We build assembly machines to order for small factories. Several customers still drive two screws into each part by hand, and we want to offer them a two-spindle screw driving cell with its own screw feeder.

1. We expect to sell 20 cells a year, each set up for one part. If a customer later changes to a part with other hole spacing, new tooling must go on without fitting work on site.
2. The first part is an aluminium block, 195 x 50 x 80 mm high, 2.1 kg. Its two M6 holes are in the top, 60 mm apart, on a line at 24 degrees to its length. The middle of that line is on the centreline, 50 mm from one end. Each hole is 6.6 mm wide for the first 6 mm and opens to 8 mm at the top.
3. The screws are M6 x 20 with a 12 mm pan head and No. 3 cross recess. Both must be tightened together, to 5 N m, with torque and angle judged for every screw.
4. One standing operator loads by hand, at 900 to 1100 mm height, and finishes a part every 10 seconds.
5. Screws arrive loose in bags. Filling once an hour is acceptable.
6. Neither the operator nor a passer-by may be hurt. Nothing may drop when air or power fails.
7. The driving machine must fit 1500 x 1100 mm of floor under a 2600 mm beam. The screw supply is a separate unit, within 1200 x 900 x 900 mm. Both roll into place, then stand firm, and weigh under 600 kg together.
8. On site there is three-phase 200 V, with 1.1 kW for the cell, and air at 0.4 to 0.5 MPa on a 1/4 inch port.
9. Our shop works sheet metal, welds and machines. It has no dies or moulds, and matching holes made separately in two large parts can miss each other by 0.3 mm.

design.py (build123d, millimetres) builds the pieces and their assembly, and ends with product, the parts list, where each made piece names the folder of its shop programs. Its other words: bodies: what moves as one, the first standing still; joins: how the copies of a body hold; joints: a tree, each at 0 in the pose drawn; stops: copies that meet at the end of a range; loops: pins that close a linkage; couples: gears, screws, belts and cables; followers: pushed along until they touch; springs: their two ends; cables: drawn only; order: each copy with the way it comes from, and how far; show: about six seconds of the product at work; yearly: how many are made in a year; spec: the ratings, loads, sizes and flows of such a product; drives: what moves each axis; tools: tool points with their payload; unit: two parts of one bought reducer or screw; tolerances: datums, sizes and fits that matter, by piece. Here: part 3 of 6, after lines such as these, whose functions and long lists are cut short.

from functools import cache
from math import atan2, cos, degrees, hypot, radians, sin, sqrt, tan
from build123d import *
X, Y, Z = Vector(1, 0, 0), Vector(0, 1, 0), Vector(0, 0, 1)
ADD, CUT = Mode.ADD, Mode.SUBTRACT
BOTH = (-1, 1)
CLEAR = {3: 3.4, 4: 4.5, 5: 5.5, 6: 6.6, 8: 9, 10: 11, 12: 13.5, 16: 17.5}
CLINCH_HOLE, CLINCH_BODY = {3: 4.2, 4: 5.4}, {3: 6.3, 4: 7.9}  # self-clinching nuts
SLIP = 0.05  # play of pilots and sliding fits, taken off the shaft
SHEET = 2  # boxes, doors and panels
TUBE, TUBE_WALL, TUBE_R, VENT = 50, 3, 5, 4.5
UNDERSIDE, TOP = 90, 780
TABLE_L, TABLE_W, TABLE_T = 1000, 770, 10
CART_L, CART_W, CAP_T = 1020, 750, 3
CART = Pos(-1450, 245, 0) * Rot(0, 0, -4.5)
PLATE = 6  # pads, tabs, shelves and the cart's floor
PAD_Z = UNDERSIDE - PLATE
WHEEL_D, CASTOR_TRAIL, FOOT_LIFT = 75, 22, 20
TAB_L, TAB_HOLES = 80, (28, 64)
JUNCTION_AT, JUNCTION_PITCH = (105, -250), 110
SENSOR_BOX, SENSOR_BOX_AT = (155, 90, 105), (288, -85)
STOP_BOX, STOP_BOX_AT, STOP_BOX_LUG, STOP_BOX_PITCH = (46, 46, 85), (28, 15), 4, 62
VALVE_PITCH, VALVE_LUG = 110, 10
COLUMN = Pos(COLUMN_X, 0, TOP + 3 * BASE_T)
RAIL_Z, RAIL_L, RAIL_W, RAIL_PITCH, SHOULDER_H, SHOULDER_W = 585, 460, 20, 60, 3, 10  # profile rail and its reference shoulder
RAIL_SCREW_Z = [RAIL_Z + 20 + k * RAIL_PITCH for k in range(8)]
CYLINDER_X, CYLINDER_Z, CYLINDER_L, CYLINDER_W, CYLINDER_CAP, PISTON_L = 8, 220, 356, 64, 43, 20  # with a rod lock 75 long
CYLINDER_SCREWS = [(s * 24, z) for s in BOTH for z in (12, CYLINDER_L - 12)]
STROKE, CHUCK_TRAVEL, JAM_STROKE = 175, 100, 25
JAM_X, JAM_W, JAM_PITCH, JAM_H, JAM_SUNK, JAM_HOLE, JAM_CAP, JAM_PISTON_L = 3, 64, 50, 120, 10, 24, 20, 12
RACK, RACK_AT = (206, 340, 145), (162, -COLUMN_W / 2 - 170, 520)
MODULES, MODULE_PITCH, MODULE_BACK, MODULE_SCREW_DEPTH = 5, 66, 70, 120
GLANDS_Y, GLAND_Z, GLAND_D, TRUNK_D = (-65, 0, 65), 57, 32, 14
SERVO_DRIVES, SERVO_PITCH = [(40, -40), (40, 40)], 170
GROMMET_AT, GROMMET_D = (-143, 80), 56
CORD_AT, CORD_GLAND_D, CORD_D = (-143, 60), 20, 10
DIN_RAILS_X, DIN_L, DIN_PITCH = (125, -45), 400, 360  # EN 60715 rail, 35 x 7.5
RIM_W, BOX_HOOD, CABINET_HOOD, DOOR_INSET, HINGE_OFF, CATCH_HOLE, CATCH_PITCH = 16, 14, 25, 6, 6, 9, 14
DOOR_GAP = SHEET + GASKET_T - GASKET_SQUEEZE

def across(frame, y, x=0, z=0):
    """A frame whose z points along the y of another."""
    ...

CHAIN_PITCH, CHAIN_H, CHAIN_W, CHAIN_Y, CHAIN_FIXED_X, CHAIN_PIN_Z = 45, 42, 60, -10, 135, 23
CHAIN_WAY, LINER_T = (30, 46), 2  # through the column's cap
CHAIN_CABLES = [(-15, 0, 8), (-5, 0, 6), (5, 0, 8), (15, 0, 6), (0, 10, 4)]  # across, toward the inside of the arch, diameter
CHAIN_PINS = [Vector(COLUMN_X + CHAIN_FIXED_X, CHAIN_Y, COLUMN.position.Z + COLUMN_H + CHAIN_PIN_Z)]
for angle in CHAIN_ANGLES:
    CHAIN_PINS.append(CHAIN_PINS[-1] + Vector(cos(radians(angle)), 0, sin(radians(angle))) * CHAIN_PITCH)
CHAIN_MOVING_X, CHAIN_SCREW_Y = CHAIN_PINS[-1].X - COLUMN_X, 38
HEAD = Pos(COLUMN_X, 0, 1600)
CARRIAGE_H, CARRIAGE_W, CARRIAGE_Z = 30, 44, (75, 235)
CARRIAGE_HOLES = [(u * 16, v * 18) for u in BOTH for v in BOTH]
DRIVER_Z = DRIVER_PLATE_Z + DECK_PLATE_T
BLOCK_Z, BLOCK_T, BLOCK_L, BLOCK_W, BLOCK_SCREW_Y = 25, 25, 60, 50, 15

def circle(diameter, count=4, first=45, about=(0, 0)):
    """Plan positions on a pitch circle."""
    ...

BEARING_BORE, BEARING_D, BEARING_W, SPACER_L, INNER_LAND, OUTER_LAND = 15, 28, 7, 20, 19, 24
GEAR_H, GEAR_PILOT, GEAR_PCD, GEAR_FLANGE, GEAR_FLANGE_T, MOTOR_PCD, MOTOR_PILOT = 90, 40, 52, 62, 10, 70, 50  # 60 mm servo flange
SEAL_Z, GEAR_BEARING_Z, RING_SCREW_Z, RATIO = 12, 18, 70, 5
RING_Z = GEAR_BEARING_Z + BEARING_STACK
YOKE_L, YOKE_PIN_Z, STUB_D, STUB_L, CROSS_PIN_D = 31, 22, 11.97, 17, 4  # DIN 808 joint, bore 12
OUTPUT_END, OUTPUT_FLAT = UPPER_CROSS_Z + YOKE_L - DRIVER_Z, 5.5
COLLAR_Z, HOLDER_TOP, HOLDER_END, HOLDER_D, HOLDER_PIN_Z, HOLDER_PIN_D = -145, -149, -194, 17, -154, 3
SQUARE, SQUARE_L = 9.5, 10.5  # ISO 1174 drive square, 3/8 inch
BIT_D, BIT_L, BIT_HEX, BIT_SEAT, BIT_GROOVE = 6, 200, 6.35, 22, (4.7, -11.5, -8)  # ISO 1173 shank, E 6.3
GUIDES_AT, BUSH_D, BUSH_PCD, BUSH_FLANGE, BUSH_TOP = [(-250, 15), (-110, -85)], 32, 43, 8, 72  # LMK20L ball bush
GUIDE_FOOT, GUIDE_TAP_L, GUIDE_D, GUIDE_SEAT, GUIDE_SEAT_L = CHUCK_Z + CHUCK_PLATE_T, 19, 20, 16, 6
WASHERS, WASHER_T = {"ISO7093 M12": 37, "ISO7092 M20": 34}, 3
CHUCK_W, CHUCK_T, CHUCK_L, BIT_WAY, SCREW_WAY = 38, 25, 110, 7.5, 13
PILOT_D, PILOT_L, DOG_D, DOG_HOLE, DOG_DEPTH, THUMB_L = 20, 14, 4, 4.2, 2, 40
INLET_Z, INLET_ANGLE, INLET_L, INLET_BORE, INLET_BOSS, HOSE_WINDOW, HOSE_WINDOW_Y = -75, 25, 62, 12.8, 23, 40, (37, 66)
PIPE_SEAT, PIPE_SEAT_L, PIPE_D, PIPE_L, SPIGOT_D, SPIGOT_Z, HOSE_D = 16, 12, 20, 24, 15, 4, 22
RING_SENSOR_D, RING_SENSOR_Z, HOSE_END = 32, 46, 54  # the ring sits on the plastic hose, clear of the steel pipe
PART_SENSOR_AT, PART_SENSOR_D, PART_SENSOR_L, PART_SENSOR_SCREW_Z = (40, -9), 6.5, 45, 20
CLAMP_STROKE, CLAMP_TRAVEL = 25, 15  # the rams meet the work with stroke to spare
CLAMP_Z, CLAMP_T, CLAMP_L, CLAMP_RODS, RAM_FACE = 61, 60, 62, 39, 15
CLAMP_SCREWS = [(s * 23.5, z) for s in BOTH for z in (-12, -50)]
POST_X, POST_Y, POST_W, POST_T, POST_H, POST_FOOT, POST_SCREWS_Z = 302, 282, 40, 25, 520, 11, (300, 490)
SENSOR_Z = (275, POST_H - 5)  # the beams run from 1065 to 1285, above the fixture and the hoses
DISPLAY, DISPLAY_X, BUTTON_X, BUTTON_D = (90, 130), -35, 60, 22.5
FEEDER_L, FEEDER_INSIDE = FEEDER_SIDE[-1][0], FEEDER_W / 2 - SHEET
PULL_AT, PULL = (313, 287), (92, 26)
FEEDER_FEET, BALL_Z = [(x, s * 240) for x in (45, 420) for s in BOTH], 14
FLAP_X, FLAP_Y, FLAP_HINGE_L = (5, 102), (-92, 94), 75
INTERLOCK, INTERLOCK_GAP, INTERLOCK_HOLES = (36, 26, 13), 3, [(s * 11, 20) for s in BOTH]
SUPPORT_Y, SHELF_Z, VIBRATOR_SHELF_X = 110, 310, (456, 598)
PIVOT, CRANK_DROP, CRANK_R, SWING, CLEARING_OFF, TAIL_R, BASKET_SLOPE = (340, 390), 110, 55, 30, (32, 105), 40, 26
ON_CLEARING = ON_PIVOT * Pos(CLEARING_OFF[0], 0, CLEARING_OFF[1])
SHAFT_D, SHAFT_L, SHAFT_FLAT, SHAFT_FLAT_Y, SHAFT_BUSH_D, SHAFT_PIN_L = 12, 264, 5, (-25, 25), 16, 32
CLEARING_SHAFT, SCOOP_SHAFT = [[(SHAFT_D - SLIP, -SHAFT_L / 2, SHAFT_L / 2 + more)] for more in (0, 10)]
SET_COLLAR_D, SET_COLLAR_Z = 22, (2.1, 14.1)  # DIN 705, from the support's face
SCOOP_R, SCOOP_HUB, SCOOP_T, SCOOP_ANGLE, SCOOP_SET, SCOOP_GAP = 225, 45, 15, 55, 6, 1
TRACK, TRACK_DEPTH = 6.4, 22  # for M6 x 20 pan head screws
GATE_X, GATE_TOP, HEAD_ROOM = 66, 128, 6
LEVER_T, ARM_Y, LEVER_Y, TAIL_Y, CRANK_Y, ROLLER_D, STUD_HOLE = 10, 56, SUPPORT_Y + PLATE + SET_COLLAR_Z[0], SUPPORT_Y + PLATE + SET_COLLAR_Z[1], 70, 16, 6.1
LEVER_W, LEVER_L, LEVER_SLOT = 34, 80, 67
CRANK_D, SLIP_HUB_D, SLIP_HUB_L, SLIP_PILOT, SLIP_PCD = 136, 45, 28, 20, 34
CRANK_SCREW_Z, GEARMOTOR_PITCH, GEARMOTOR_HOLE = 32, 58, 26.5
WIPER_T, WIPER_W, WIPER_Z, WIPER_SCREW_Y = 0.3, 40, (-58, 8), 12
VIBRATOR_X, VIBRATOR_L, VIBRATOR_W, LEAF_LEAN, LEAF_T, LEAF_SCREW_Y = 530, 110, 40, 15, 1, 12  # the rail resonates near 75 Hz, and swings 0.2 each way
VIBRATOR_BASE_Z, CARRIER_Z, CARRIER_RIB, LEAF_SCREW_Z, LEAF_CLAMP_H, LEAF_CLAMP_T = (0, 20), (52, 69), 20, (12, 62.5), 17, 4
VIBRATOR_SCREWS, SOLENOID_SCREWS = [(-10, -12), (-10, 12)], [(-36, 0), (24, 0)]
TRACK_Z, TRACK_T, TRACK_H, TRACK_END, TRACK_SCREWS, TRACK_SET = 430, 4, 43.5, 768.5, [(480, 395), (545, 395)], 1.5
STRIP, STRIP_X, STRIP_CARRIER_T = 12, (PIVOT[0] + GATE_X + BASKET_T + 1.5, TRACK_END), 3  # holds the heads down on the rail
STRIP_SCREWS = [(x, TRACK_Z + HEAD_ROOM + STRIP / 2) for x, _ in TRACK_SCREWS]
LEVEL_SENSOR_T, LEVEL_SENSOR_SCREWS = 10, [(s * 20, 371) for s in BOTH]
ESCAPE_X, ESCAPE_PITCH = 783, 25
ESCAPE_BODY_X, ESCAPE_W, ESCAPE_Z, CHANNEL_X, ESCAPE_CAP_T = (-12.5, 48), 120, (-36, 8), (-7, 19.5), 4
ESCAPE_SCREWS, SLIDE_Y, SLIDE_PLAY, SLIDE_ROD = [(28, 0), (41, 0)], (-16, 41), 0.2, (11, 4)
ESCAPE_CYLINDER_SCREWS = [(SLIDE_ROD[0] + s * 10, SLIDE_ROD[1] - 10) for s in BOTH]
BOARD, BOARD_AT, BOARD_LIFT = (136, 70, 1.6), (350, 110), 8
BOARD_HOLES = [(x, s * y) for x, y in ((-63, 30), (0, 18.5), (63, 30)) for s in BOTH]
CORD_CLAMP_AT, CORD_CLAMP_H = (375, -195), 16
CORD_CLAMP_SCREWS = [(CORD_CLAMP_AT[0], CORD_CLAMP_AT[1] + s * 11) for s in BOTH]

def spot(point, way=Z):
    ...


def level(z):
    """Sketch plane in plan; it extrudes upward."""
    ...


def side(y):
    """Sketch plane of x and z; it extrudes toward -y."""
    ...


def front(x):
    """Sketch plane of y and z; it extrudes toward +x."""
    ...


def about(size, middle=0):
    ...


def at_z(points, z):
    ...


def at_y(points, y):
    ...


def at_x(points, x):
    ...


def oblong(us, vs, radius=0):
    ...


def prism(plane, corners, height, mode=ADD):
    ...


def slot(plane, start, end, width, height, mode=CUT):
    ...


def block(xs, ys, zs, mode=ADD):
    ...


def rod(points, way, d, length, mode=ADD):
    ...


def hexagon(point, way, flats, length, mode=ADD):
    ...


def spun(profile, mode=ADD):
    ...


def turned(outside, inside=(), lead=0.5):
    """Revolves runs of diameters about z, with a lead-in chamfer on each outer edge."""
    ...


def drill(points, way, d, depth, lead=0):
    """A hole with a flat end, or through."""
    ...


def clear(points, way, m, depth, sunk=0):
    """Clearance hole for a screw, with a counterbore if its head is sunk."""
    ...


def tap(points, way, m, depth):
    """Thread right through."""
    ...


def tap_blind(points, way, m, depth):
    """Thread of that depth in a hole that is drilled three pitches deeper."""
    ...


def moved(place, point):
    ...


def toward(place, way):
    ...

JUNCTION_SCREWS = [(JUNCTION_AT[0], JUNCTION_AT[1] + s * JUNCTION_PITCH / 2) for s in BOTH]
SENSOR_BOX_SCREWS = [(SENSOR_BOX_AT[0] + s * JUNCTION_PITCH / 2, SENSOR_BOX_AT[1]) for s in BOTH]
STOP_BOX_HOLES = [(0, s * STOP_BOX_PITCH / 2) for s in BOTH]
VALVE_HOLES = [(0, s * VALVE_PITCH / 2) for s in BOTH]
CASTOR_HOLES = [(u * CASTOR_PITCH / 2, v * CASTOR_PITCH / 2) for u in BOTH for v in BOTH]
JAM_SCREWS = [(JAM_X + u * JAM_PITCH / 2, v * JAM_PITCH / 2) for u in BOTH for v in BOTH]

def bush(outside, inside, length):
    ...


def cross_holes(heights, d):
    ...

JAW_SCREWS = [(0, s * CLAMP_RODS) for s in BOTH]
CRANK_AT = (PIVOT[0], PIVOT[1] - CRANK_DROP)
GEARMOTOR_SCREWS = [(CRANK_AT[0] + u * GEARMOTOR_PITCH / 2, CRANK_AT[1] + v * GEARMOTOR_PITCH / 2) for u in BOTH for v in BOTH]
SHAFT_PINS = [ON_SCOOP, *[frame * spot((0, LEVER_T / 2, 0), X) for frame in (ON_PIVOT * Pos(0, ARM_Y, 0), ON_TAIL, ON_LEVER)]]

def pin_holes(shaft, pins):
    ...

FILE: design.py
def make_clearing_shaft():
    with BuildPart() as p:
        turned(CLEARING_SHAFT)
        block((SHAFT_FLAT, SHAFT_D), about(SHAFT_D), SHAFT_FLAT_Y, CUT)
        tap([(SHAFT_FLAT, 0, s * WIPER_SCREW_Y) for s in BOTH], -X, 4, SHAFT_D)
        pin_holes(across(ON_CLEARING, 0), SHAFT_PINS[3:])
    return p.part


def lever(length):
    """A flat lever along z, pinned to its shaft."""
    slot(side(LEVER_T), (0, 0), (0, length), LEVER_W, LEVER_T, ADD)
    drill([(0, 0, 0)], Y, SHAFT_D, LEVER_T)
    drill([(LEVER_W / 2, LEVER_T / 2, 0)], -X, CROSS_PIN_D, LEVER_W)


def make_scoop_arm():
    near, far = CRANK_DROP - CRANK_R - 2, CRANK_DROP + CRANK_R + 2
    with BuildPart() as p:
        lever(-far)
        slot(side(LEVER_T), (0, -near), (0, -far), ROLLER_D + 0.5, LEVER_T)
    return p.part


def make_tail_lever():
    with BuildPart() as p:
        lever(TAIL_R)
        drill([(0, 0, TAIL_R)], Y, STUD_HOLE, LEVER_T)
    return p.part


def make_clearing_lever():
    with BuildPart() as p:
        lever(-LEVER_L)
        slot(side(LEVER_T), (0, -LEVER_SLOT), (0, -LEVER_L), ROLLER_D + 0.5, LEVER_T)
    return p.part


def make_clearing_plate():
    """A spring leaf, which gives way if it meets a jam."""
    with BuildPart() as p:
        prism(front(0), oblong(about(WIPER_W), WIPER_Z, 3), WIPER_T)
        clear([(0, s * WIPER_SCREW_Y, 0) for s in BOTH], X, 4, WIPER_T)
    return p.part


SLIP_SCREWS = circle(SLIP_PCD, 3, 30)


def make_crank_disc():
    with BuildPart() as p:
        rod([(0, 0, 0)], Z, CRANK_D, LEVER_T)
        drill([(0, 0, 0)], Z, SLIP_PILOT, LEVER_T)
        clear(at_z(SLIP_SCREWS, 0), Z, 5, LEVER_T)
        drill([(0, CRANK_R, 0)], Z, STUD_HOLE, LEVER_T)
    return p.part


LEAVES = [Pos(s * VIBRATOR_L / 2, 0, 0) * Rot(0, -LEAF_LEAN, 0) * Rot(0, 0, 90 - s * 90) for s in BOTH]


def leaning_block(zs, screw_z):
    """A block between the two leaf springs, with their tapped holes."""
    lean = tan(radians(LEAF_LEAN))
    prism(side(VIBRATOR_W / 2), [(s * VIBRATOR_L / 2 - z * lean, z) for s, z in ((-1, zs[0]), (1, zs[0]), (1, zs[1]), (-1, zs[1]))], VIBRATOR_W)
    for leaf in LEAVES:
        tap_blind([moved(leaf, (0, s * LEAF_SCREW_Y, screw_z)) for s in BOTH], toward(leaf, -X), 4, 8)


def make_vibrator_base():
    with BuildPart() as p:
        leaning_block(VIBRATOR_BASE_Z, LEAF_SCREW_Z[0])
        tap(at_z(VIBRATOR_SCREWS, 0), Z, 6, VIBRATOR_BASE_Z[1])
        tap_blind(at_z(SOLENOID_SCREWS, VIBRATOR_BASE_Z[1]), -Z, 4, 8)
    return p.part


def make_rail_carrier():
    middle = -CARRIER_Z[1] * tan(radians(LEAF_LEAN))
    with BuildPart() as p:
        leaning_block(CARRIER_Z, LEAF_SCREW_Z[1])
        block(about(VIBRATOR_L - 10, middle), about(TRACK), (CARRIER_Z[1], CARRIER_Z[1] + CARRIER_RIB))
        clear([(x - VIBRATOR_X, -TRACK / 2, z - SHELF_Z - PLATE) for x, z in TRACK_SCREWS], Y, 4, TRACK)
    return p.part


LEAF_SCREWS = [(s * LEAF_SCREW_Y, z) for s in BOTH for z in LEAF_SCREW_Z]


def make_leaf_spring():
    with BuildPart() as p:
        prism(front(0), oblong(about(VIBRATOR_W), (LEAF_SCREW_Z[0] - LEAF_CLAMP_H / 2, LEAF_SCREW_Z[1] + LEAF_CLAMP_H / 2), 2), LEAF_T)
        clear(at_x(LEAF_SCREWS, 0), X, 4, LEAF_T)
    return p.part


def make_leaf_clamp():
    """Its edge stands opposite the block's, so that the leaf bends over the same length both ways."""
    with BuildPart() as p:
        prism(front(0), oblong(about(VIBRATOR_W), about(LEAF_CLAMP_H), 2), LEAF_CLAMP_T)
        clear([(0, s * LEAF_SCREW_Y, 0) for s in BOTH], X, 4, LEAF_CLAMP_T)
    return p.part


def rail_plate(top):
    with BuildPart() as p:
        prism(side(TRACK_T / 2), oblong((PIVOT[0] + SCOOP_HUB / 2, TRACK_END), (TRACK_Z - TRACK_H, top)), TRACK_T)
        drill(at_y([PIVOT], -TRACK_T / 2), Y, 2 * SCOOP_HUB + 3, TRACK_T)
        for x, z in TRACK_SCREWS:
            slot(side(TRACK_T / 2), (x, z - TRACK_SET), (x, z + TRACK_SET), CLEAR[4], TRACK_T)  # to level the rail with the escapement
    return p.part


def make_rail_plate():
    return rail_plate(TRACK_Z)


def make_head_strip():
    with BuildPart() as p:
        block(STRIP_X, (0, STRIP), about(STRIP, STRIP_SCREWS[0][1]))
        tap(at_y(STRIP_SCREWS, 0), Y, 4, STRIP)
    return p.part


def make_strip_carrier():
    (left, low), (right, high) = TRACK_SCREWS[0], STRIP_SCREWS[1]
    with BuildPart() as p:
        prism(side(0), oblong((left - 8, right + 8), (low - 7, high + STRIP / 2), 3), STRIP_CARRIER_T)
        clear(at_y(TRACK_SCREWS, 0), -Y, 4, STRIP_CARRIER_T)
        for x, z in STRIP_SCREWS:
            slot(side(0), (x, z - TRACK_SET), (x, z + 0.5), CLEAR[4], STRIP_CARRIER_T)  # to set the room over the heads
    return p.part


DROPS = [(0, s * ESCAPE_PITCH) for s in BOTH]


def make_escapement_body():
    (bottom, top), entry = ESCAPE_Z, ESCAPE_BODY_X[0]
    with BuildPart() as p:
        block(ESCAPE_BODY_X, about(ESCAPE_W), ESCAPE_Z)
        block(CHANNEL_X, about(ESCAPE_W), (0, top), CUT)
        block((entry, 0), about(SCREW_WAY), (0, top), CUT)
        block((entry, 0), about(TRACK), (-TRACK_DEPTH, 0), CUT)
        slot(level(-TRACK_DEPTH), *[(0, s * (SLIDE_Y[1] + 0.5)) for s in BOTH], TRACK, TRACK_DEPTH)
        drill(at_z(DROPS, 0), -Z, INLET_BORE, -bottom)
        drill(at_z(DROPS, bottom), Z, PIPE_SEAT, PIPE_SEAT_L)
        tap([(entry, y, bottom + PIPE_SEAT_L / 2) for _, y in DROPS], X, 4, -entry)
        clear(at_z(ESCAPE_SCREWS, top), -Z, 5, top - bottom)
        tap_blind(at_y(ESCAPE_CYLINDER_SCREWS, ESCAPE_W / 2), -Y, 3, 11)
    return p.part


def make_escapement_slide():
    xs, height = (CHANNEL_X[0] + SLIDE_PLAY / 2, CHANNEL_X[1] - SLIDE_PLAY / 2), ESCAPE_Z[1] - SLIDE_PLAY
    with BuildPart() as p:
        block(xs, SLIDE_Y, (0, height))
        block(about(TRACK - SLIDE_PLAY), SLIDE_Y, (SLIDE_PLAY - TRACK_DEPTH, 0))  # this keel shuts the track behind the screw that is blown
        for y in (0, ESCAPE_PITCH):
            slot(level(-TRACK_DEPTH), (0, y), (-20, y), INLET_BORE, TRACK_DEPTH + height)
        tap_blind([(SLIDE_ROD[0], SLIDE_Y[1], SLIDE_ROD[1] - SLIDE_PLAY / 2)], -Y, 4, 10)
    return p.part


def make_escapement_cap():
    with BuildPart() as p:
        prism(Plane.XY, oblong(ESCAPE_BODY_X, about(ESCAPE_W), 2), ESCAPE_CAP_T)
        clear(at_z(ESCAPE_SCREWS, 0), Z, 5, ESCAPE_CAP_T)
        tap(at_z(DROPS, 0), Z, 5, ESCAPE_CAP_T)
    return p.part


def make_vibrator_board():
    with BuildPart() as p:
        prism(Plane.XY, oblong(about(BOARD[0]), about(BOARD[1])), BOARD[2])
        drill(at_z(BOARD_HOLES, 0), Z, 3.2, BOARD[2])
    return p.part


# ---- Bought parts, to their catalogue sizes

NUTS = {"ISO4032 M5": (8, 4.7), "ISO4032 M6": (10, 5.2), "ISO4032 M10": (16, 8.4), "ISO4032 M16": (24, 14.8), "ISO10511 M4": (7, 3.2), "ISO4035 M10": (16, 5), "ISO4035 M12": (18, 6), "ISO4035 M14x1.5": (21, 7), "ISO4035 M16": (24, 8)}
PIN_GRIP = 0.04  # spring and knurled pins are 0.2 to 0.5 over size when free, and are drawn as fitted
HEADS = {
    "ISO4762": {3: (5.5, 3, 2.5), 4: (7, 4, 3), 5: (8.5, 5, 4), 6: (10, 6, 5), 8: (13, 8, 6), 10: (16, 10, 8), 12: (18, 12, 10)},
    "ISO7380": {3: (5.7, 1.65, 2), 4: (7.6, 2.2, 2.5), 5: (9.5, 2.75, 3), 6: (10.5, 3.3, 4)},
}

@cache
def make_standard(name):
    """A screw, nut, washer, rod or pin by its standard name."""
    norm, size = name.split()
    d, length = [float(n) for n in (size.lstrip("M") + "x0").split("x")[:2]]
    with BuildPart() as p:
        if name in NUTS:
            hexagon((0, 0, 0), Z, *NUTS[name])
            if norm == "ISO10511":
                spun([(0, 3.2), (3.3, 3.2), (2.8, 5), (0, 5)])
            drill([(0, 0, 0)], Z, d, 2 * NUTS[name][1])
        elif norm == "CLINCH":
            turned([(CLINCH_HOLE[d], -0.9, 0), (CLINCH_BODY[d], 0, d / 2)], [(d, -0.9, d / 2)], lead=0.1)
        elif norm == "ISO8752":
            turned([(d + PIN_GRIP, 0, length)], [(0.6 * d, 0, length)], lead=d / 15)
        elif norm == "KNURLED":
            turned([(d, 0, length)], lead=d / 10)
            rod([(0, 0, length - 4)], Z, d + PIN_GRIP, 3.5)
        elif norm == "THUMB":
            turned([(DOG_D, -length, 3 - length), (d, 3 - length, 0), (2 * d, 0, 10), (4 * d, 10, 15)], lead=0.4)
        elif name in WASHERS:
            turned([(WASHERS[name], 0, WASHER_T)], [(d + 1, 0, WASHER_T)], lead=0.1)
        elif norm == "ISO2338":
            turned([(d, 0, length)], lead=d / 10)
        elif norm == "WOOD":
            spun([(0, 0), (0, -length), (d / 2, 1.2 * d - length), (d / 2, -d / 2), (d, 0)])
        else:
            turned([(d, -length, 0)], lead=min(0.12 * d, 0.6))
        if norm in HEADS:
            across, high, key = HEADS[norm][d]
            crown = [(across / 2, 0.9 * high), (0.45 * across, high)] if norm == "ISO4762" else [(across / 2, 0.15 * high), (0.42 * across, 0.55 * high), (0.23 * across, high)]
            spun([(0, 0), (across / 2, 0), *crown, (0, high)])
            hexagon((0, 0, high), -Z, key, 0.55 * high, CUT)
        if norm == "ISO4026":
            hexagon((0, 0, 0), -Z, d / 2, d / 2, CUT)
    return p.part


ORIGIN = [(0, 0, 0)]


def make_castor_fork():
    axle = WHEEL_D / 2 - PAD_Z
    with BuildPart() as p:
        prism(level(-2.5), oblong(about(60), about(60), 6), 2.5)
        clear(at_z(CASTOR_HOLES, 0), -Z, 6, 2.5)
        rod(ORIGIN, -Z, 48, 8.5)
        for y in (-13.5, 16):
            prism(side(y), [(-16, -6), (16, -6), (CASTOR_TRAIL + 10, axle - 9, 7), (CASTOR_TRAIL - 10, axle - 9, 7)], 2.5)
        rod([(CASTOR_TRAIL, -16.5, axle)], Y, 8, 33)
    return p.part


def make_castor_wheel():
    r = WHEEL_D / 2
    half = [(4.05, 13), (11, 13), (12, 5), (r - 9, 5), (r - 8, 13), (r, 13, 3)]
    with BuildPart() as p:
        spun([(x, -z, *q) for x, z, *q in half] + half[::-1])
        with PolarLocations(r / 2 + 1, 6):
            Box(r - 17, 2.5, 22)  # ribs
    return p.part


def make_levelling_foot():
    with BuildPart() as p:
        spun([(0, 0), (29, 0), (29, 5), (14, 17), (8, 19), (8, 105), (0, 105)])
        hexagon((0, 0, 17), Z, 19, 9)
    return p.part


def rail_section(play):
    flank = RAIL_W / 2 + play
    half = [(-17.5 - play, flank), (-13 + play, flank), (-11, flank - 2), (-8, flank - 2), (-6, flank), (0, flank)]
    return half + [(x, -y) for x, y in half[::-1]]


def make_guide_rail():
    with BuildPart() as p:
        prism(Plane.XY, rail_section(0), RAIL_L)
        clear([(-17.5, 0, z - RAIL_Z) for z in RAIL_SCREW_Z], X, 5, 17.5, sunk=8.5)
    return p.part


def make_guide_carriage():
    with BuildPart() as p:
        block((-CARRIAGE_H, -4.6), about(CARRIAGE_W), about(52))
        block((1 - CARRIAGE_H, -4.6), about(42), about(76))
        prism(level(-38), rail_section(SLIP), 76, CUT)
        tap(at_x(CARRIAGE_HOLES, -CARRIAGE_H), X, 5, 9)
    return p.part


REED_SCREW_Z = 8
REEDS = [(x, CYLINDER_W / 2, CYLINDER_CAP + PISTON_L / 2 + z) for x, z in ((-6, 0), (15, STROKE), (6, JAM_STROKE))]  # down, up, and landed on the anti-jam rod
ROD_SHOULDER = HEAD.position.Z + BLOCK_Z - COLUMN.position.Z - CYLINDER_Z


def reed_holes(points, way=-Y):
    tap([(x, y, z + REED_SCREW_Z) for x, y, z in points], way, 3, 5.5)


def make_head_cylinder():
    with BuildPart() as p:
        prism(Plane.XY, oblong(about(CYLINDER_W), about(CYLINDER_W), 2), CYLINDER_L)
        drill([(0, 0, CYLINDER_CAP)], Z, 50, STROKE + PISTON_L)
        drill([(0, 0, CYLINDER_CAP)], Z, 20 + SLIP, CYLINDER_L)
        clear(at_x(CYLINDER_SCREWS, -CYLINDER_W / 2), X, 6, CYLINDER_W)
        reed_holes(REEDS)
        for x, z in ((-10, CYLINDER_CAP / 2), (10, 1.5 * CYLINDER_CAP + STROKE + PISTON_L)):
            block(about(14, x), (-CYLINDER_W / 2 - 18, -CYLINDER_W / 2), about(22, z))  # flow valves
    return p.part


def make_head_piston():
    top = CYLINDER_CAP + STROKE + PISTON_L
    with BuildPart() as p:
        turned([(50 - SLIP, top - PISTON_L, top), (20, top, ROD_SHOULDER), (16, ROD_SHOULDER, ROD_SHOULDER + 38)])
    return p.part


def make_reed_switch():
    with BuildPart() as p:
        block(about(8), (0, 6), about(26))
        clear([(0, 0, REED_SCREW_Z)], Y, 3, 6)
    return p.part


JAM_PISTON_Z = (JAM_CAP + JAM_STROKE, JAM_CAP + JAM_STROKE + JAM_PISTON_L)
JAM_REED = (0, JAM_W / 2, sum(JAM_PISTON_Z) / 2)  # opposite the magnet of the raised piston


def make_jam_cylinder():
    with BuildPart() as p:
        prism(Plane.XY, oblong(about(JAM_W), about(JAM_W), 2), JAM_H)
        drill([(0, 0, JAM_CAP)], Z, 50, JAM_STROKE + JAM_PISTON_L)
        drill(ORIGIN, Z, 20 + SLIP, JAM_CAP)
        clear([(x - JAM_X, y, JAM_H) for x, y in JAM_SCREWS], -Z, 6, JAM_H, sunk=JAM_SUNK)
        block(about(30), (-JAM_W / 2 - 15, -JAM_W / 2), (20, 40))  # flow valves
        reed_holes([JAM_REED])
    return p.part


def make_jam_piston():
    with BuildPart() as p:
        turned([(20, -5, JAM_PISTON_Z[0]), (50 - SLIP, *JAM_PISTON_Z)])
        tap([(0, 0, -5)], Z, 10, 18)
    return p.part


MOTOR_W, MOTOR_L, ENCODER_L = 60, 180, 48


def motor_section(z, length):
    half, corner = MOTOR_W / 2, 12
    eighth = [(half, -corner), (half, corner), (corner, half), (-corner, half)]
    prism(level(z), eighth + [(-x, -y) for x, y in eighth], length)


def make_motor_stator():
    with BuildPart() as p:
        prism(Plane.XY, oblong(about(MOTOR_W), about(MOTOR_W), 3), 8)
        rod(ORIGIN, -Z, MOTOR_PILOT - SLIP, 3)
        motor_section(8, MOTOR_L - 8)
        rod([(0, 2 - MOTOR_W / 2, 28)], -Y, 24, 14)  # lead outlet
        drill([(0, 0, 25)], Z, 34.6, 130)
        drill([(0, 0, -3)], Z, 10 + SLIP, MOTOR_L + 3)
        clear(at_z(circle(MOTOR_PCD), 0), Z, 4, 8)
    return p.part


def make_motor_encoder():
    with BuildPart() as p:
        motor_section(MOTOR_L + 1.5, ENCODER_L - 1.5)
        rod([(0, 0, MOTOR_L)], Z, 54, 1.5)
        drill([(0, 0, MOTOR_L)], Z, 42, 30)
    return p.part


def make_motor_rotor():
    with BuildPart() as p:
        turned([(7, -20, -4), (10, -4, 25.1), (34, 25.1, 154.9), (10, 154.9, MOTOR_L + 10), (36, MOTOR_L + 10, MOTOR_L + 12)], lead=0.3)
        block((2.8, 5), about(10), (-20, -4), CUT)
    return p.part


def make_motor_plug():
    with BuildPart() as p:
        prism(level(95), oblong(about(18), (MOTOR_W / 2, MOTOR_W / 2 + 18), 2), 40)
    return p.part


def make_ring_gear():
    with BuildPart() as p:
        turned([(MOTOR_PILOT - SLIP, RING_Z, GEAR_H - 3)], [(OUTER_LAND, RING_Z, RING_Z + 2), (42, RING_Z + 2, GEAR_H - 3)], lead=0.3)
        drill([(0, MOTOR_PILOT / 2, RING_SCREW_Z)], -Y, 5.1, 2)  # the set screw stands in this pocket, and takes the torque
    return p.part


def flatted_bore(d, flat, z, length):
    with BuildSketch(level(z)) as sketch:
        Circle(d / 2)
        with Locations((flat + d / 2, 0)):
            Rectangle(d, d, mode=CUT)
    extrude(sketch.sketch, amount=length, mode=CUT)


def make_planet_carrier():
    sun = 42 / (RATIO - 1)
    planets = circle((42 + sun) / 2, 3, 0)
    with BuildPart() as p:
        turned([(40, RING_Z + 3, RING_Z + 16)])
        rod(at_z(planets, RING_Z + 16), Z, 6, 18)
        rod(at_z(planets, RING_Z + 17), Z, (42 - sun) / 2 - 0.2, 15)
        flatted_bore(14, OUTPUT_FLAT + 0.02, RING_Z + 3, 12.5)
    return p.part


def make_sun_gear():
    with BuildPart() as p:
        turned([(42 / (RATIO - 1), RING_Z + 17, GEAR_H - 4)], lead=0.3)
        flatted_bore(7.04, 2.82, RING_Z + 17, GEAR_H)  # the flat drives, and retaining compound takes up the play
    return p.part


def make_bearing_inner():
    with BuildPart() as p:
        turned([(19.2, 0, BEARING_W)], [(BEARING_BORE, 0, BEARING_W)], lead=0.1)
    return p.part


def make_bearing_outer():
    with BuildPart() as p:
        turned([(BEARING_D, 0, BEARING_W)], [(19.3, 0, BEARING_W)], lead=0.3)
    return p.part


def make_lip_seal():
    lip = (BEARING_BORE - SLIP) / 2
    with BuildPart() as p:
        spun([(lip, 2), (9, 0), (12, 0), (12, 5), (10.5, 5), (10.5, 1.5), (9.5, 1.5), (8.5, 4), (lip, 4)])
    return p.part


def make_joint_yoke():
    with BuildPart() as p:
        turned([(24, -YOKE_L, 6)])
        block(about(12.4), about(30), (-11, 7), CUT)
        for s in BOTH:
            block(about(30), (s * 5, s * 15), (-11, 7), CUT)
        drill([(0, 0, -YOKE_L)], Z, 12, STUB_L + 1)
        drill([(-15, 0, 0)], X, 5, 30)
        cross_holes([-YOKE_PIN_Z], CROSS_PIN_D)
    return p.part


def make_joint_cross():
    with BuildPart() as p:
        Box(11.4, 11.4, 8)
        rod([(-11.5, 0, 0)], X, 5 - SLIP, 23)
        rod([(0, -11.5, 0)], Y, 5 - SLIP, 23)
    return p.part


def make_bit():
    with BuildPart() as p:
        spun([(0, 0), (0, -BIT_L), (1, -BIT_L), (BIT_D / 2, 4 - BIT_L), (BIT_D / 2, 0)])
        hexagon((0, 0, 0), -Z, BIT_HEX, BIT_SEAT + 6)
        neck, low, high = BIT_GROOVE
        spun(oblong((neck / 2, BIT_D), (low, high)), CUT)
        for u in BOTH:
            for v in BOTH:
                block((u * 0.6, u * BIT_D), (v * 0.6, v * BIT_D), (-BIT_L, 9 - BIT_L), CUT)
    return p.part


def make_bit_holder():
    seat = HOLDER_END + BIT_SEAT
    with BuildPart() as p:
        turned([(14, HOLDER_END, seat), (HOLDER_D, seat, HOLDER_TOP)])
        block(about(SQUARE + 0.1), about(SQUARE + 0.1), (HOLDER_TOP - SQUARE_L - 1, HOLDER_TOP), CUT)
        hexagon((0, 0, HOLDER_END), Z, BIT_HEX + SLIP, BIT_SEAT, CUT)
        block(about(2), (BIT_HEX / 2 - 0.5, 4), about(2, seat + BIT_GROOVE[2] - 1.05))  # locking ball
        cross_holes([HOLDER_PIN_Z], HOLDER_PIN_D)
    return p.part


def make_ball_bush():
    with BuildPart() as p:
        prism(level(-BUSH_FLANGE), oblong(about(42), about(42), 5), BUSH_FLANGE)
        rod(ORIGIN, Z, BUSH_D - SLIP, BUSH_TOP)
        drill([(0, 0, BUSH_TOP)], -Z, GUIDE_D + SLIP, BUSH_TOP + BUSH_FLANGE)
        clear(at_z(circle(BUSH_PCD), 0), -Z, 5, BUSH_FLANGE)
    return p.part


def make_passage_sensor():
    with BuildPart() as p:
        turned([(RING_SENSOR_D, *about(10, RING_SENSOR_Z))], [(HOSE_D - 0.4, *about(10, RING_SENSOR_Z))])
    return p.part


def make_hose_end():
    with BuildPart() as p:
        turned([(HOSE_D + 1, SPIGOT_Z, PIPE_L + 3), (HOSE_D, PIPE_L + 3, HOSE_END)], [(SPIGOT_D - 0.4, SPIGOT_Z, PIPE_L), (SCREW_WAY, PIPE_L, HOSE_END)], lead=0.3)
    return p.part


def make_hose_clip():
    zs = about(9, PIPE_L - 7)
    with BuildPart() as p:
        turned([(HOSE_D + 2.2, *zs)], [(HOSE_D + 0.6, *zs)], lead=0.1)
        rod([(-9, -HOSE_D / 2 - 4.6, sum(zs) / 2)], X, 8, 18)
    return p.part


def chain_cheeks(inner, eye, reach):
    """A pair of cheeks with their pins (inner) or holes (outer) at x = eye, running on to x = reach."""
    y0, y1 = (CHAIN_W / 2 - 8, CHAIN_W / 2 - 4.2) if inner else (CHAIN_W / 2 - 3.9, CHAIN_W / 2)
    for s in BOTH:
        rod([(eye, s * y0, 0)], Y * s, CHAIN_H, y1 - y0)
        block((eye, reach), (s * y0, s * y1), about(CHAIN_H))
        if inner:
            rod([(eye, s * y1, 0)], Y * s, 14, 4)
        else:
            drill([(eye, s * y0, 0)], Y * s, 14.3, y1 - y0)


def make_chain_link():
    gap = CHAIN_H / 2 + 0.4
    with BuildPart() as p:
        chain_cheeks(True, 0, CHAIN_PITCH / 2)
        chain_cheeks(False, CHAIN_PITCH, CHAIN_PITCH / 2)
        for s in BOTH:
            with BuildSketch(side(s * (CHAIN_W / 2 - 4) + 4)):
                with Locations((CHAIN_PITCH / 2, 0)):
                    Rectangle(CHAIN_PITCH - 12, CHAIN_H)
                with Locations((0, 0), (CHAIN_PITCH, 0)):
                    Circle(gap, mode=CUT)
            extrude(amount=8, dir=-Y)
            block(about(22, CHAIN_PITCH / 2), about(CHAIN_W - 14), (s * (CHAIN_H / 2 - 3), s * CHAIN_H / 2))
    return p.part


def chain_end(inner, height):
    """End bracket, with its pin at the origin, its foot toward +x, and a clamp that grips each cable."""
    clamp = (9, 17) if inner else (height - 15, height - 7)
    with BuildPart() as p:
        chain_cheeks(inner, 0, height)
        block((height - 1.5, height), about(2 * CHAIN_SCREW_Y + 14), about(CHAIN_H))
        block(clamp, about(CHAIN_W - (16 if inner else 17)), about(CHAIN_H))
        if not inner:
            block((clamp[1], height), about(CHAIN_W - 17), about(CHAIN_H))
        block((clamp[1], height), about(CHAIN_WAY[1] + 5), about(CHAIN_WAY[0] + 5), CUT)
        for y, inward, d in CHAIN_CABLES:
            drill([(clamp[0], y, inward if inner else -inward)], X, d, clamp[1] - clamp[0])
        clear([(height, s * CHAIN_SCREW_Y, 0) for s in BOTH], -X, 5, 1.5)
    return p.part


def make_cap_grommet():
    def ring(grown):
        return oblong(about(CHAIN_WAY[0] + 2 * grown), about(CHAIN_WAY[1] + 2 * grown), 4 + grown)

    with BuildPart() as p:
        prism(level(-PLATE), ring(0), PLATE)
        prism(level(0), ring(2), 1.5)
        prism(level(-PLATE - 1.5), ring(1), 1.5)
        prism(level(-PLATE - 1.5), ring(-LINER_T), PLATE + 3, CUT)
    return p.part


def make_chain_fixed_end():
    return chain_end(False, CHAIN_PIN_Z)


def make_chain_moving_end():
    return chain_end(True, CHAIN_PINS[-1].Z - HEAD.position.Z - DRIVER_Z)


TOWER_POLE, TOWER_BASE, TOWER_LENS, TOWER_RING, TOWER_D = 111, 102, 58, 12, 66


def make_tower_pole():
    with BuildPart() as p:
        turned([(12, -14, 0), (32, 0, 12), (22, 12, TOWER_POLE)], [(7, -14, TOWER_POLE)])
    return p.part


def tower_tier(height, d=TOWER_D, lead=0.3):
    with BuildPart() as p:
        turned([(d, 0, height)], lead=lead)
    return p.part


def make_tower_base():
    with BuildPart() as p:
        turned([(TOWER_D, 0, TOWER_BASE)], lead=1.5)
        with Locations((0, 0, 36)), PolarLocations(TOWER_D / 2, 24):
            Box(4, 4, 11, mode=CUT)  # slots of the buzzer
    return p.part


def make_hose_clamp():
    with BuildPart() as p:
        turned([(12, -14, 0), (20, 0, 10)])
        rod([(-7, 0, 23)], X, 31, 14)
        drill([(-10, 0, 23)], X, 24, 20)
    return p.part


def make_valve_block():
    with BuildPart() as p:
        block(about(50), about(VALVE_PITCH + 20), (0, VALVE_LUG))
        block(about(50), about(VALVE_PITCH - 20), (0, 26))
        clear(at_z(VALVE_HOLES, 0), Z, 5, VALVE_LUG)
        for y in (-30, 0, 30):
            block((-25, 5), about(26, y), (26, 55))
    return p.part


def make_valve_coil():
    with BuildPart() as p:
        block((5, 30), about(22), (28, 55))
    return p.part


def make_regulator_body():
    with BuildPart() as p:
        prism(level(-25), oblong((12, 74), (-62, 0), 6), 60)
        rod([(74, -31, 0)], X, 40, 16)
        drill([(90, -31, 0)], -X, 34, 2)  # the gauge's glass
        rod([(43, -62, 5)], -Y, 20, 14)  # inlet elbow
        tap([(x, 0, TUBE / 2) for x in TAB_HOLES], -Y, 6, 12)
    return p.part


def make_regulator_knob():
    with BuildPart() as p:
        turned([(44, 0, 8), (36, 8, 36)], lead=1.5)
    return p.part


def make_regulator_bowl():
    with BuildPart() as p:
        spun([(0, 0), (0, -105), (5, -105), (5, -92), (23, -88, 10), (23, 0)])
        with Locations((0, 0, -44)), PolarLocations(23, 6):
            Box(4, 7, 50, mode=CUT)  # windows of the bowl's guard
    return p.part


def make_start_box():
    with BuildPart() as p:
        prism(side(76), oblong(about(80, sum(TAB_HOLES) / 2), (4, 80), 5), 70)
        tap([(x, PLATE, TUBE / 2) for x in TAB_HOLES], Y, 6, 12)
    return p.part


def make_push_knob():
    with BuildPart() as p:
        spun([(0, 0), (15, 0), (15, 8), (11, 8), (11, 16, 3), (0, 16)])
    return p.part


def make_junction_box():
    with BuildPart() as p:
        prism(level(-200), oblong(about(100), about(160), 5), 200)
        tap([(x - JUNCTION_AT[0], y - JUNCTION_AT[1], 0) for x, y in JUNCTION_SCREWS], -Z, 5, 12)
    return p.part


def make_sensor_box():
    length, width, height = SENSOR_BOX
    with BuildPart() as p:
        prism(level(-height), oblong(about(length), about(width), 5), height)
        tap([(x - SENSOR_BOX_AT[0], 0, 0) for x, _ in SENSOR_BOX_SCREWS], -Z, 5, 12)
    return p.part


def make_stop_box():
    length, width, height = STOP_BOX
    with BuildPart() as p:
        prism(Plane.XY, oblong(about(length), about(width), 4), height)
        prism(Plane.XY, oblong(about(length), about(STOP_BOX_PITCH + 14), 4), STOP_BOX_LUG)
        clear(at_z(STOP_BOX_HOLES, 0), Z, 5, STOP_BOX_LUG)
    return p.part


LINE_PLUG_L = 52


def make_line_plug():
    with BuildPart() as p:
        prism(level(-LINE_PLUG_L / 2), oblong(about(16), about(20), 2), LINE_PLUG_L)
        prism(level(-12), oblong(about(19), about(23), 2), 20)
    return p.part


def make_part_sensor():
    with BuildPart() as p:
        turned([(PART_SENSOR_D, -PART_SENSOR_L, 0)], lead=0.3)
    return p.part


def make_pendant_box():
    with BuildPart() as p:
        prism(Plane.XY, oblong(about(100), about(80), 8), 75)
    return p.part


def make_module():
    half = RACK[0] / 2 - SHEET
    with BuildPart() as p:
        block((-half, half - 0.5), about(MODULE_PITCH - 5), (MODULE_BACK, RACK[2]))
        tap([(-half, 0, MODULE_SCREW_DEPTH)], X, 4, 8)
    return p.part


def make_module_terminal():
    with BuildPart() as p:
        block(about(34), about(36), (0, 12))
        rod(at_z([(0, -9), (0, 9)], 12), -Z, 11, 8, CUT)
    return p.part


def make_servo_drive():
    with BuildPart() as p:
        block(about(SERVO_PITCH + 14), about(48), (0, 4))
        block(about(SERVO_PITCH - 16), about(48), (0, 100))
        for y in (-19, -13, -7):
            block(about(SERVO_PITCH - 16), about(3, y), (10, 100), CUT)
        clear([(s * SERVO_PITCH / 2, 0, 0) for s in BOTH], Z, 4, 4)
    return p.part


def make_gland():
    with BuildPart() as p:
        turned([(GLAND_D, -12, 0), (44, 0, 10), (36, 10, 45), (40, 45, 70)], [(24, -12, 45), (TRUNK_D, 45, 70)], lead=0.8)
    return p.part


def lock_ring(d):
    with BuildPart() as p:
        hexagon((0, 0, 0), Z, d + 8, 6)
        drill(ORIGIN, Z, d, 6)
    return p.part


def make_grommet():
    with BuildPart() as p:
        turned([(GROMMET_D + 3, -SHEET - 3, -SHEET), (GROMMET_D, -SHEET, 0), (GROMMET_D + 14, 0, 6)], [(46, -SHEET - 3, 6)], lead=0.8)
    return p.part


def thin_grommet(d, wall):
    with BuildPart() as p:
        turned([(d + 2, -wall - 2, -wall), (d, -wall, 0), (d + 5, 0, 2)], [(d - 4, -wall - 2, 2)])
    return p.part


def make_cord_gland():
    with BuildPart() as p:
        turned([(CORD_GLAND_D, -10, 0), (27, 0, 5), (24, 5, 28)], [(CORD_D, -10, 28)], lead=0.8)
    return p.part


def make_hinge_pin_half():
    with BuildPart() as p:
        rod(ORIGIN, -X, 10, 30)
        rod(ORIGIN, X, 5, 22)
        block((-30, 0), (2, HINGE_OFF), (-15, -1))
    return p.part


def make_hinge_eye_half():
    with BuildPart() as p:
        rod(ORIGIN, X, 10, 30)
        block((0, 30), (0, HINGE_OFF + DOOR_INSET), (4, 17))
        drill(ORIGIN, X, 5.1, 24)
    return p.part


CATCH_SCREWS = [(s * CATCH_PITCH / 2, CATCH_HOLE + DOOR_GAP / 2) for s in BOTH]


def catch_body(length):
    with BuildPart() as p:
        block(about(length), (0, 4), (-18, -DOOR_GAP / 2))
        block(about(6), (4, 9), (-18, 12))
        clear([(x, 0, -z) for x, z in CATCH_SCREWS], Y, 3, 4)
    return p.part


def catch_keeper(length, reach):
    with BuildPart() as p:
        block(about(length), (-DOOR_INSET, 4), (4, reach))
        clear(at_y(CATCH_SCREWS, 4), -Y, 3, DOOR_INSET + 4, sunk=DOOR_INSET)
    return p.part


LUG_T, LUG_L, TOOTHED_T = 0.8, 20, 0.5


def make_toothed_washer():
    with BuildPart() as p:
        turned([(8, 0, TOOTHED_T)], [(4.3, 0, TOOTHED_T)], lead=0.1)
    return p.part


def make_earth_lug():
    with BuildPart() as p:
        slot(Plane.XY, (0, 0), (LUG_L - 8, 0), 8, LUG_T, ADD)
        rod([(LUG_L - 10, 0, 2.5)], X, 5, 10)
        clear(ORIGIN, Z, 4, LUG_T)
    return p.part


def make_din_rail():
    half = [(17.5, 7.5), (12.5, 7.5), (12.5, 1)], [(13.5, 0), (13.5, 6.5), (17.5, 6.5)]
    with BuildPart() as p:
        prism(side(DIN_L / 2), half[0] + [(-x, z) for x, z in half[0][::-1] + half[1][::-1]] + half[1], DIN_L)
        clear([(0, s * DIN_PITCH / 2, 0) for s in BOTH], Z, 4, 1)
    return p.part


def din_device(width, height, depth):
    with BuildPart() as p:
        block(about(height), about(width), (4, depth - 18))
        block(about(45), about(width), (4, depth))
        block(about(35.04), about(width), (6.48, 7.5), CUT)
        block(about(33.6), about(width), (4, 7.5), CUT)
    return p.part


def snap_body(length, width, depth, wall):
    """A body that goes through a cut-out in a wall, with a barb on each side along its length."""
    block(about(length), about(width), (0, depth))
    for s in BOTH:
        prism(front(-length / 4), [(s * width / 2, wall), (s * (width / 2 + 0.7), wall), (s * width / 2, wall + 4)], length / 2)


def make_display():
    with BuildPart() as p:
        prism(level(-5), oblong(about(DISPLAY[0] + 14), about(DISPLAY[1] + 14), 4), 5)
        block(about(DISPLAY[0] - 12), about(DISPLAY[1] - 14), (-5, -4), CUT)
        snap_body(DISPLAY[0] - 0.3, DISPLAY[1] - 0.3, 35, SHEET)
    return p.part


def make_stop_button():
    with BuildPart() as p:
        spun([(0, -30), (20, -30, 6), (20, -20), (9, -17), (9, -10), (15, -10), (15, 0), (11, 0), (11, 14), (9.5, 14), (9.5, 42), (0, 42)])
    return p.part


def make_flush_pull():
    with BuildPart() as p:
        prism(level(-1.5), oblong(about(PULL[0] + 10), about(PULL[1] + 8), 2), 1.5)
        snap_body(PULL[0] - 0.3, PULL[1] - 0.3, 18, SHEET)
        block(about(PULL[0] - 4), about(PULL[1] - 4), (-1.5, 16), CUT)
    return p.part


def make_cord_clamp():
    with BuildPart() as p:
        prism(level(0), oblong(about(14, CORD_CLAMP_AT[0]), about(34, CORD_CLAMP_AT[1]), 3), CORD_CLAMP_H)
        block(about(14, CORD_CLAMP_AT[0]), about(10, CORD_CLAMP_AT[1]), (0, 9), CUT)
        clear(at_z(CORD_CLAMP_SCREWS, 0), Z, 4, CORD_CLAMP_H)
    return p.part


def make_edge_guard():
    with BuildPart() as p:
        prism(Plane.XY, oblong(about(58), about(25), 2), 3)
    return p.part


CLAMP_W, CLAMP_REED_Z, CLAMP_BORE_Z = 116, -28, 8 - CLAMP_L
CLAMP_REEDS = [(0, s * CLAMP_W / 2, CLAMP_REED_Z) for s in BOTH]  # a seat on each narrow side, of which the upper is used
RAM_HOLES = at_z(JAW_SCREWS + [(0, 0)], RAM_FACE)


def make_clamp_cylinder():
    with BuildPart() as p:
        prism(level(-CLAMP_L), oblong(about(CLAMP_T), about(CLAMP_W), 3), CLAMP_L)
        drill([(0, 0, CLAMP_BORE_Z)], Z, 32, 15 + CLAMP_STROKE)
        drill([(0, 0, CLAMP_BORE_Z)], Z, 14 + SLIP, -CLAMP_BORE_Z)
        drill(at_z(JAW_SCREWS, 0), -Z, 16 + SLIP, CLAMP_L)
        drill(at_z(JAW_SCREWS, -CLAMP_L), Z, 22, 6)
        drill([(0, 0, -CLAMP_L)], Z, 36, 2)  # end cap
        drill([(u * 20, v * 48, -CLAMP_L) for u in BOTH for v in BOTH], Z, 6.8, 14)
        clear(at_x(CLAMP_SCREWS, -CLAMP_T / 2), X, 6, CLAMP_T)
        reed_holes(CLAMP_REEDS[:1], Y)
        reed_holes(CLAMP_REEDS[1:])
    return p.part


def make_clamp_ram():
    with BuildPart() as p:
        prism(level(3), oblong(about(CLAMP_T - 4), about(112), 3), RAM_FACE - 3)
        rod([(0, 0, CLAMP_BORE_Z)], Z, 32 - SLIP, 15)
        rod([(0, 0, CLAMP_BORE_Z)], Z, 14, 5 - CLAMP_BORE_Z)
        rod(at_z(JAW_SCREWS, 6 - CLAMP_L), Z, 16, CLAMP_L)
        tap(RAM_HOLES, -Z, 8, 18)
    return p.part


def make_area_sensor():
    with BuildPart() as p:
        block(about(34), (POST_T / 2, POST_T / 2 + 22), SENSOR_Z)
        tap([(0, POST_T / 2, z) for z in POST_SCREWS_Z], Y, 5, 12)
    return p.part


def make_sensor_window():
    with BuildPart() as p:
        block(about(18), (POST_T / 2 + 22, POST_T / 2 + 23), (SENSOR_Z[0] + 10, SENSOR_Z[1] - 10))
    return p.part


def make_foot_stem():
    with BuildPart() as p:
        Sphere(7)
        rod(ORIGIN, Z, 10, 125)
    return p.part


def make_foot_pad():
    with BuildPart() as p:
        spun([(0, -BALL_Z), (24, -BALL_Z), (24, 3 - BALL_Z), (10, 3), (0, 3)])
        Sphere(7.02, mode=CUT)
    return p.part


STAY_L = FEEDER_INSIDE - SUPPORT_Y - PLATE


def make_stay():
    with BuildPart() as p:
        hexagon((0, 0, 0), Z, 8, STAY_L)
        rod(ORIGIN, -Z, 4, 5.5)
        tap([(0, 0, STAY_L)], -Z, 4, 10)
    return p.part


def make_board_spacer():
    return bush(6, 3.2, BOARD_LIFT)


def make_shaft_bush():
    with BuildPart() as p:
        turned([(SHAFT_BUSH_D + 0.04, -8, 0), (22, 0, 2)], [(SHAFT_D, -8, 2)], lead=0.3)
    return p.part


COLLAR_SCREW = Vector(SET_COLLAR_D / 2, 0, sum(SET_COLLAR_Z) / 2)


def make_set_collar():
    with BuildPart() as p:
        turned([(SET_COLLAR_D, *SET_COLLAR_Z)], [(SHAFT_D, *SET_COLLAR_Z)])
        tap([COLLAR_SCREW], -X, 6, SET_COLLAR_D / 2)
    return p.part


def make_gear_motor():
    with BuildPart() as p:
        prism(Plane.XY, oblong(about(70), about(70), 5), 45)
        rod([(0, 0, 45)], Z, 68, 80)
        rod(ORIGIN, -Z, GEARMOTOR_HOLE - 0.5, 3)
        drill([(0, 0, -3)], Z, SHAFT_D + SLIP, 30)
        drill([(0, 0, 10)], Z, 40, 17)
        clear([(x - CRANK_AT[0], z - CRANK_AT[1], 0) for x, z in GEARMOTOR_SCREWS], Z, 5, 45)
    return p.part


def make_gear_motor_shaft():
    end = CRANK_Y + LEVER_T - SUPPORT_Y - PLATE + 4
    with BuildPart() as p:
        turned([(SHAFT_D - 0.02, end, 10.1), (38, 10.1, 26.9)])
        block((SHAFT_FLAT, SHAFT_D), about(SHAFT_D), (end, -6), CUT)
    return p.part


SLIP_SET_SCREW = Vector(SLIP_HUB_D / 2 - 6, 0, CRANK_SCREW_Z)


def make_slip_hub():
    # Its flange turns between friction linings when a screw jams the scoop, and is drawn in one with the hub
    end = LEVER_T + SLIP_HUB_L
    with BuildPart() as p:
        turned([(SLIP_PILOT - SLIP, 2, LEVER_T), (SLIP_HUB_D, LEVER_T, end - 12), (SLIP_HUB_D - 12, end - 12, end)], [(SHAFT_D, 2, end)])
        tap(at_z(SLIP_SCREWS, LEVER_T), Z, 5, 10)
        tap([SLIP_SET_SCREW], -X, 6, SLIP_SET_SCREW.X)
    return p.part


def flap_hinge_leaf(moving):
    """One leaf of a butt hinge about x; the moving one has the middle knuckle and lies a sheet higher."""
    third = FLAP_HINGE_L / 3
    with BuildPart() as p:
        if moving:
            block(about(FLAP_HINGE_L), (-20, -3.5), (-1.5, 0))
            block(about(third - 0.4), (-4, -2), (-1.5, 0))
            rod([(0.2 - third / 2, 0, 0)], X, 6, third - 0.4)
            drill([(-third, 0, 0)], X, 3.1, 2 * third)
        else:
            block(about(FLAP_HINGE_L), (-2, 20), (-1.5 - SHEET, -SHEET))
            block(about(third), (-2, 3.5), about(10), CUT)
            rod([(-FLAP_HINGE_L / 2, 0, 0), (third / 2, 0, 0)], X, 6, third)
            rod([(-third, 0, 0)], X, 3, 2 * third)
    return p.part

def make_interlock_half():
    length, width, height = INTERLOCK
    with BuildPart() as p:
        prism(Plane.XY, oblong(about(length), (0, width), 2), height)
        clear(at_z(INTERLOCK_HOLES, 0), Z, 4, height)
    return p.part


def make_level_sensor():
    """A fork whose beam crosses the rail just over its top."""
    low, top = LEVEL_SENSOR_SCREWS[0][1] - 6, TRACK_Z + HEAD_ROOM + 1
    with BuildPart() as p:
        prism(front(0), oblong(about(54), (low, top), 2), LEVEL_SENSOR_T)
        block((0, LEVEL_SENSOR_T), about(30), (low + 16, top), CUT)
        clear(at_x(LEVEL_SENSOR_SCREWS, 0), X, 4, LEVEL_SENSOR_T)
    return p.part


def make_cam_follower():
    with BuildPart() as p:
        turned([(ROLLER_D, -11.6, -0.6), (11, -0.6, 0), (6, 0, 16)])  # the roller turns on needles, and is drawn in one with its stud
        hexagon((0, 0, -11.6), Z, 3, 4, CUT)
    return p.part


def make_solenoid():
    (back, _), (ahead, _) = SOLENOID_SCREWS
    with BuildPart() as p:
        block((back - 6, ahead + 6), about(30), (0, 4))
        block((back + 8, ahead - 8), about(36), (0, CARRIER_Z[0] - VIBRATOR_BASE_Z[1] - 0.5))
        clear(at_z(SOLENOID_SCREWS, 0), Z, 4, 4)
    return p.part


ESCAPE_REEDS = [(-5, -14.5, 14), (5, -14.5, 37)]


def make_escapement_cylinder():
    with BuildPart() as p:
        prism(Plane.XY, oblong(about(29), about(29), 2), 50)
        drill([(0, 0, 10)], Z, 16, ESCAPE_PITCH + 8)
        drill(ORIGIN, Z, 6 + SLIP, 10)
        clear([(x - SLIDE_ROD[0], SLIDE_ROD[1] - z, 0) for x, z in ESCAPE_CYLINDER_SCREWS], Z, 3, 50)
        reed_holes(ESCAPE_REEDS, Y)
    return p.part


ESCAPE_ROD_END = SLIDE_Y[1] - ESCAPE_W / 2


def make_escapement_piston():
    with BuildPart() as p:
        turned([(4, ESCAPE_ROD_END - 8, ESCAPE_ROD_END), (6, ESCAPE_ROD_END, 10 + ESCAPE_PITCH), (16 - SLIP, 10 + ESCAPE_PITCH, 18 + ESCAPE_PITCH)], lead=0.3)
    return p.part


def make_blow_fitting():
    with BuildPart() as p:
        turned([(5, -3.5, 0), (10, 0, 18)], [(2.5, -3.5, 18)], lead=0.3)
    return p.part


# ---- Places

FRAMES = [(Location(), TABLE_L, TABLE_W), (CART, CART_L, CART_W)]
LOW, TABLE_HIGH, CART_HIGH = UNDERSIDE + TUBE / 2, TOP - TABLE_T - TUBE / 2, TOP - TUBE / 2


def corners(length, width, z, inset_x=TUBE / 2, inset_y=TUBE / 2):
    return [Pos(x, s * (width / 2 - inset_y), z) for s in BOTH for x in (inset_x, length - inset_x)]


def lying(origin, way):
    """A rail from origin along way, with its vent underneath."""
    return Location(Plane(origin=origin, x_dir=-Z, z_dir=way))


def heads(frame, points, way):
    """Places of screws whose heads bear on points and look along way."""
    return [frame * spot(p, way) for p in points]


PADS = [f * Location(Plane(origin=(x, s * w / 2, PAD_Z + PLATE / 2), x_dir=X * u, z_dir=Z * (-s * u))) for f, l, w in FRAMES for s in BOTH for x, u in ((0, 1), (l, -1))]
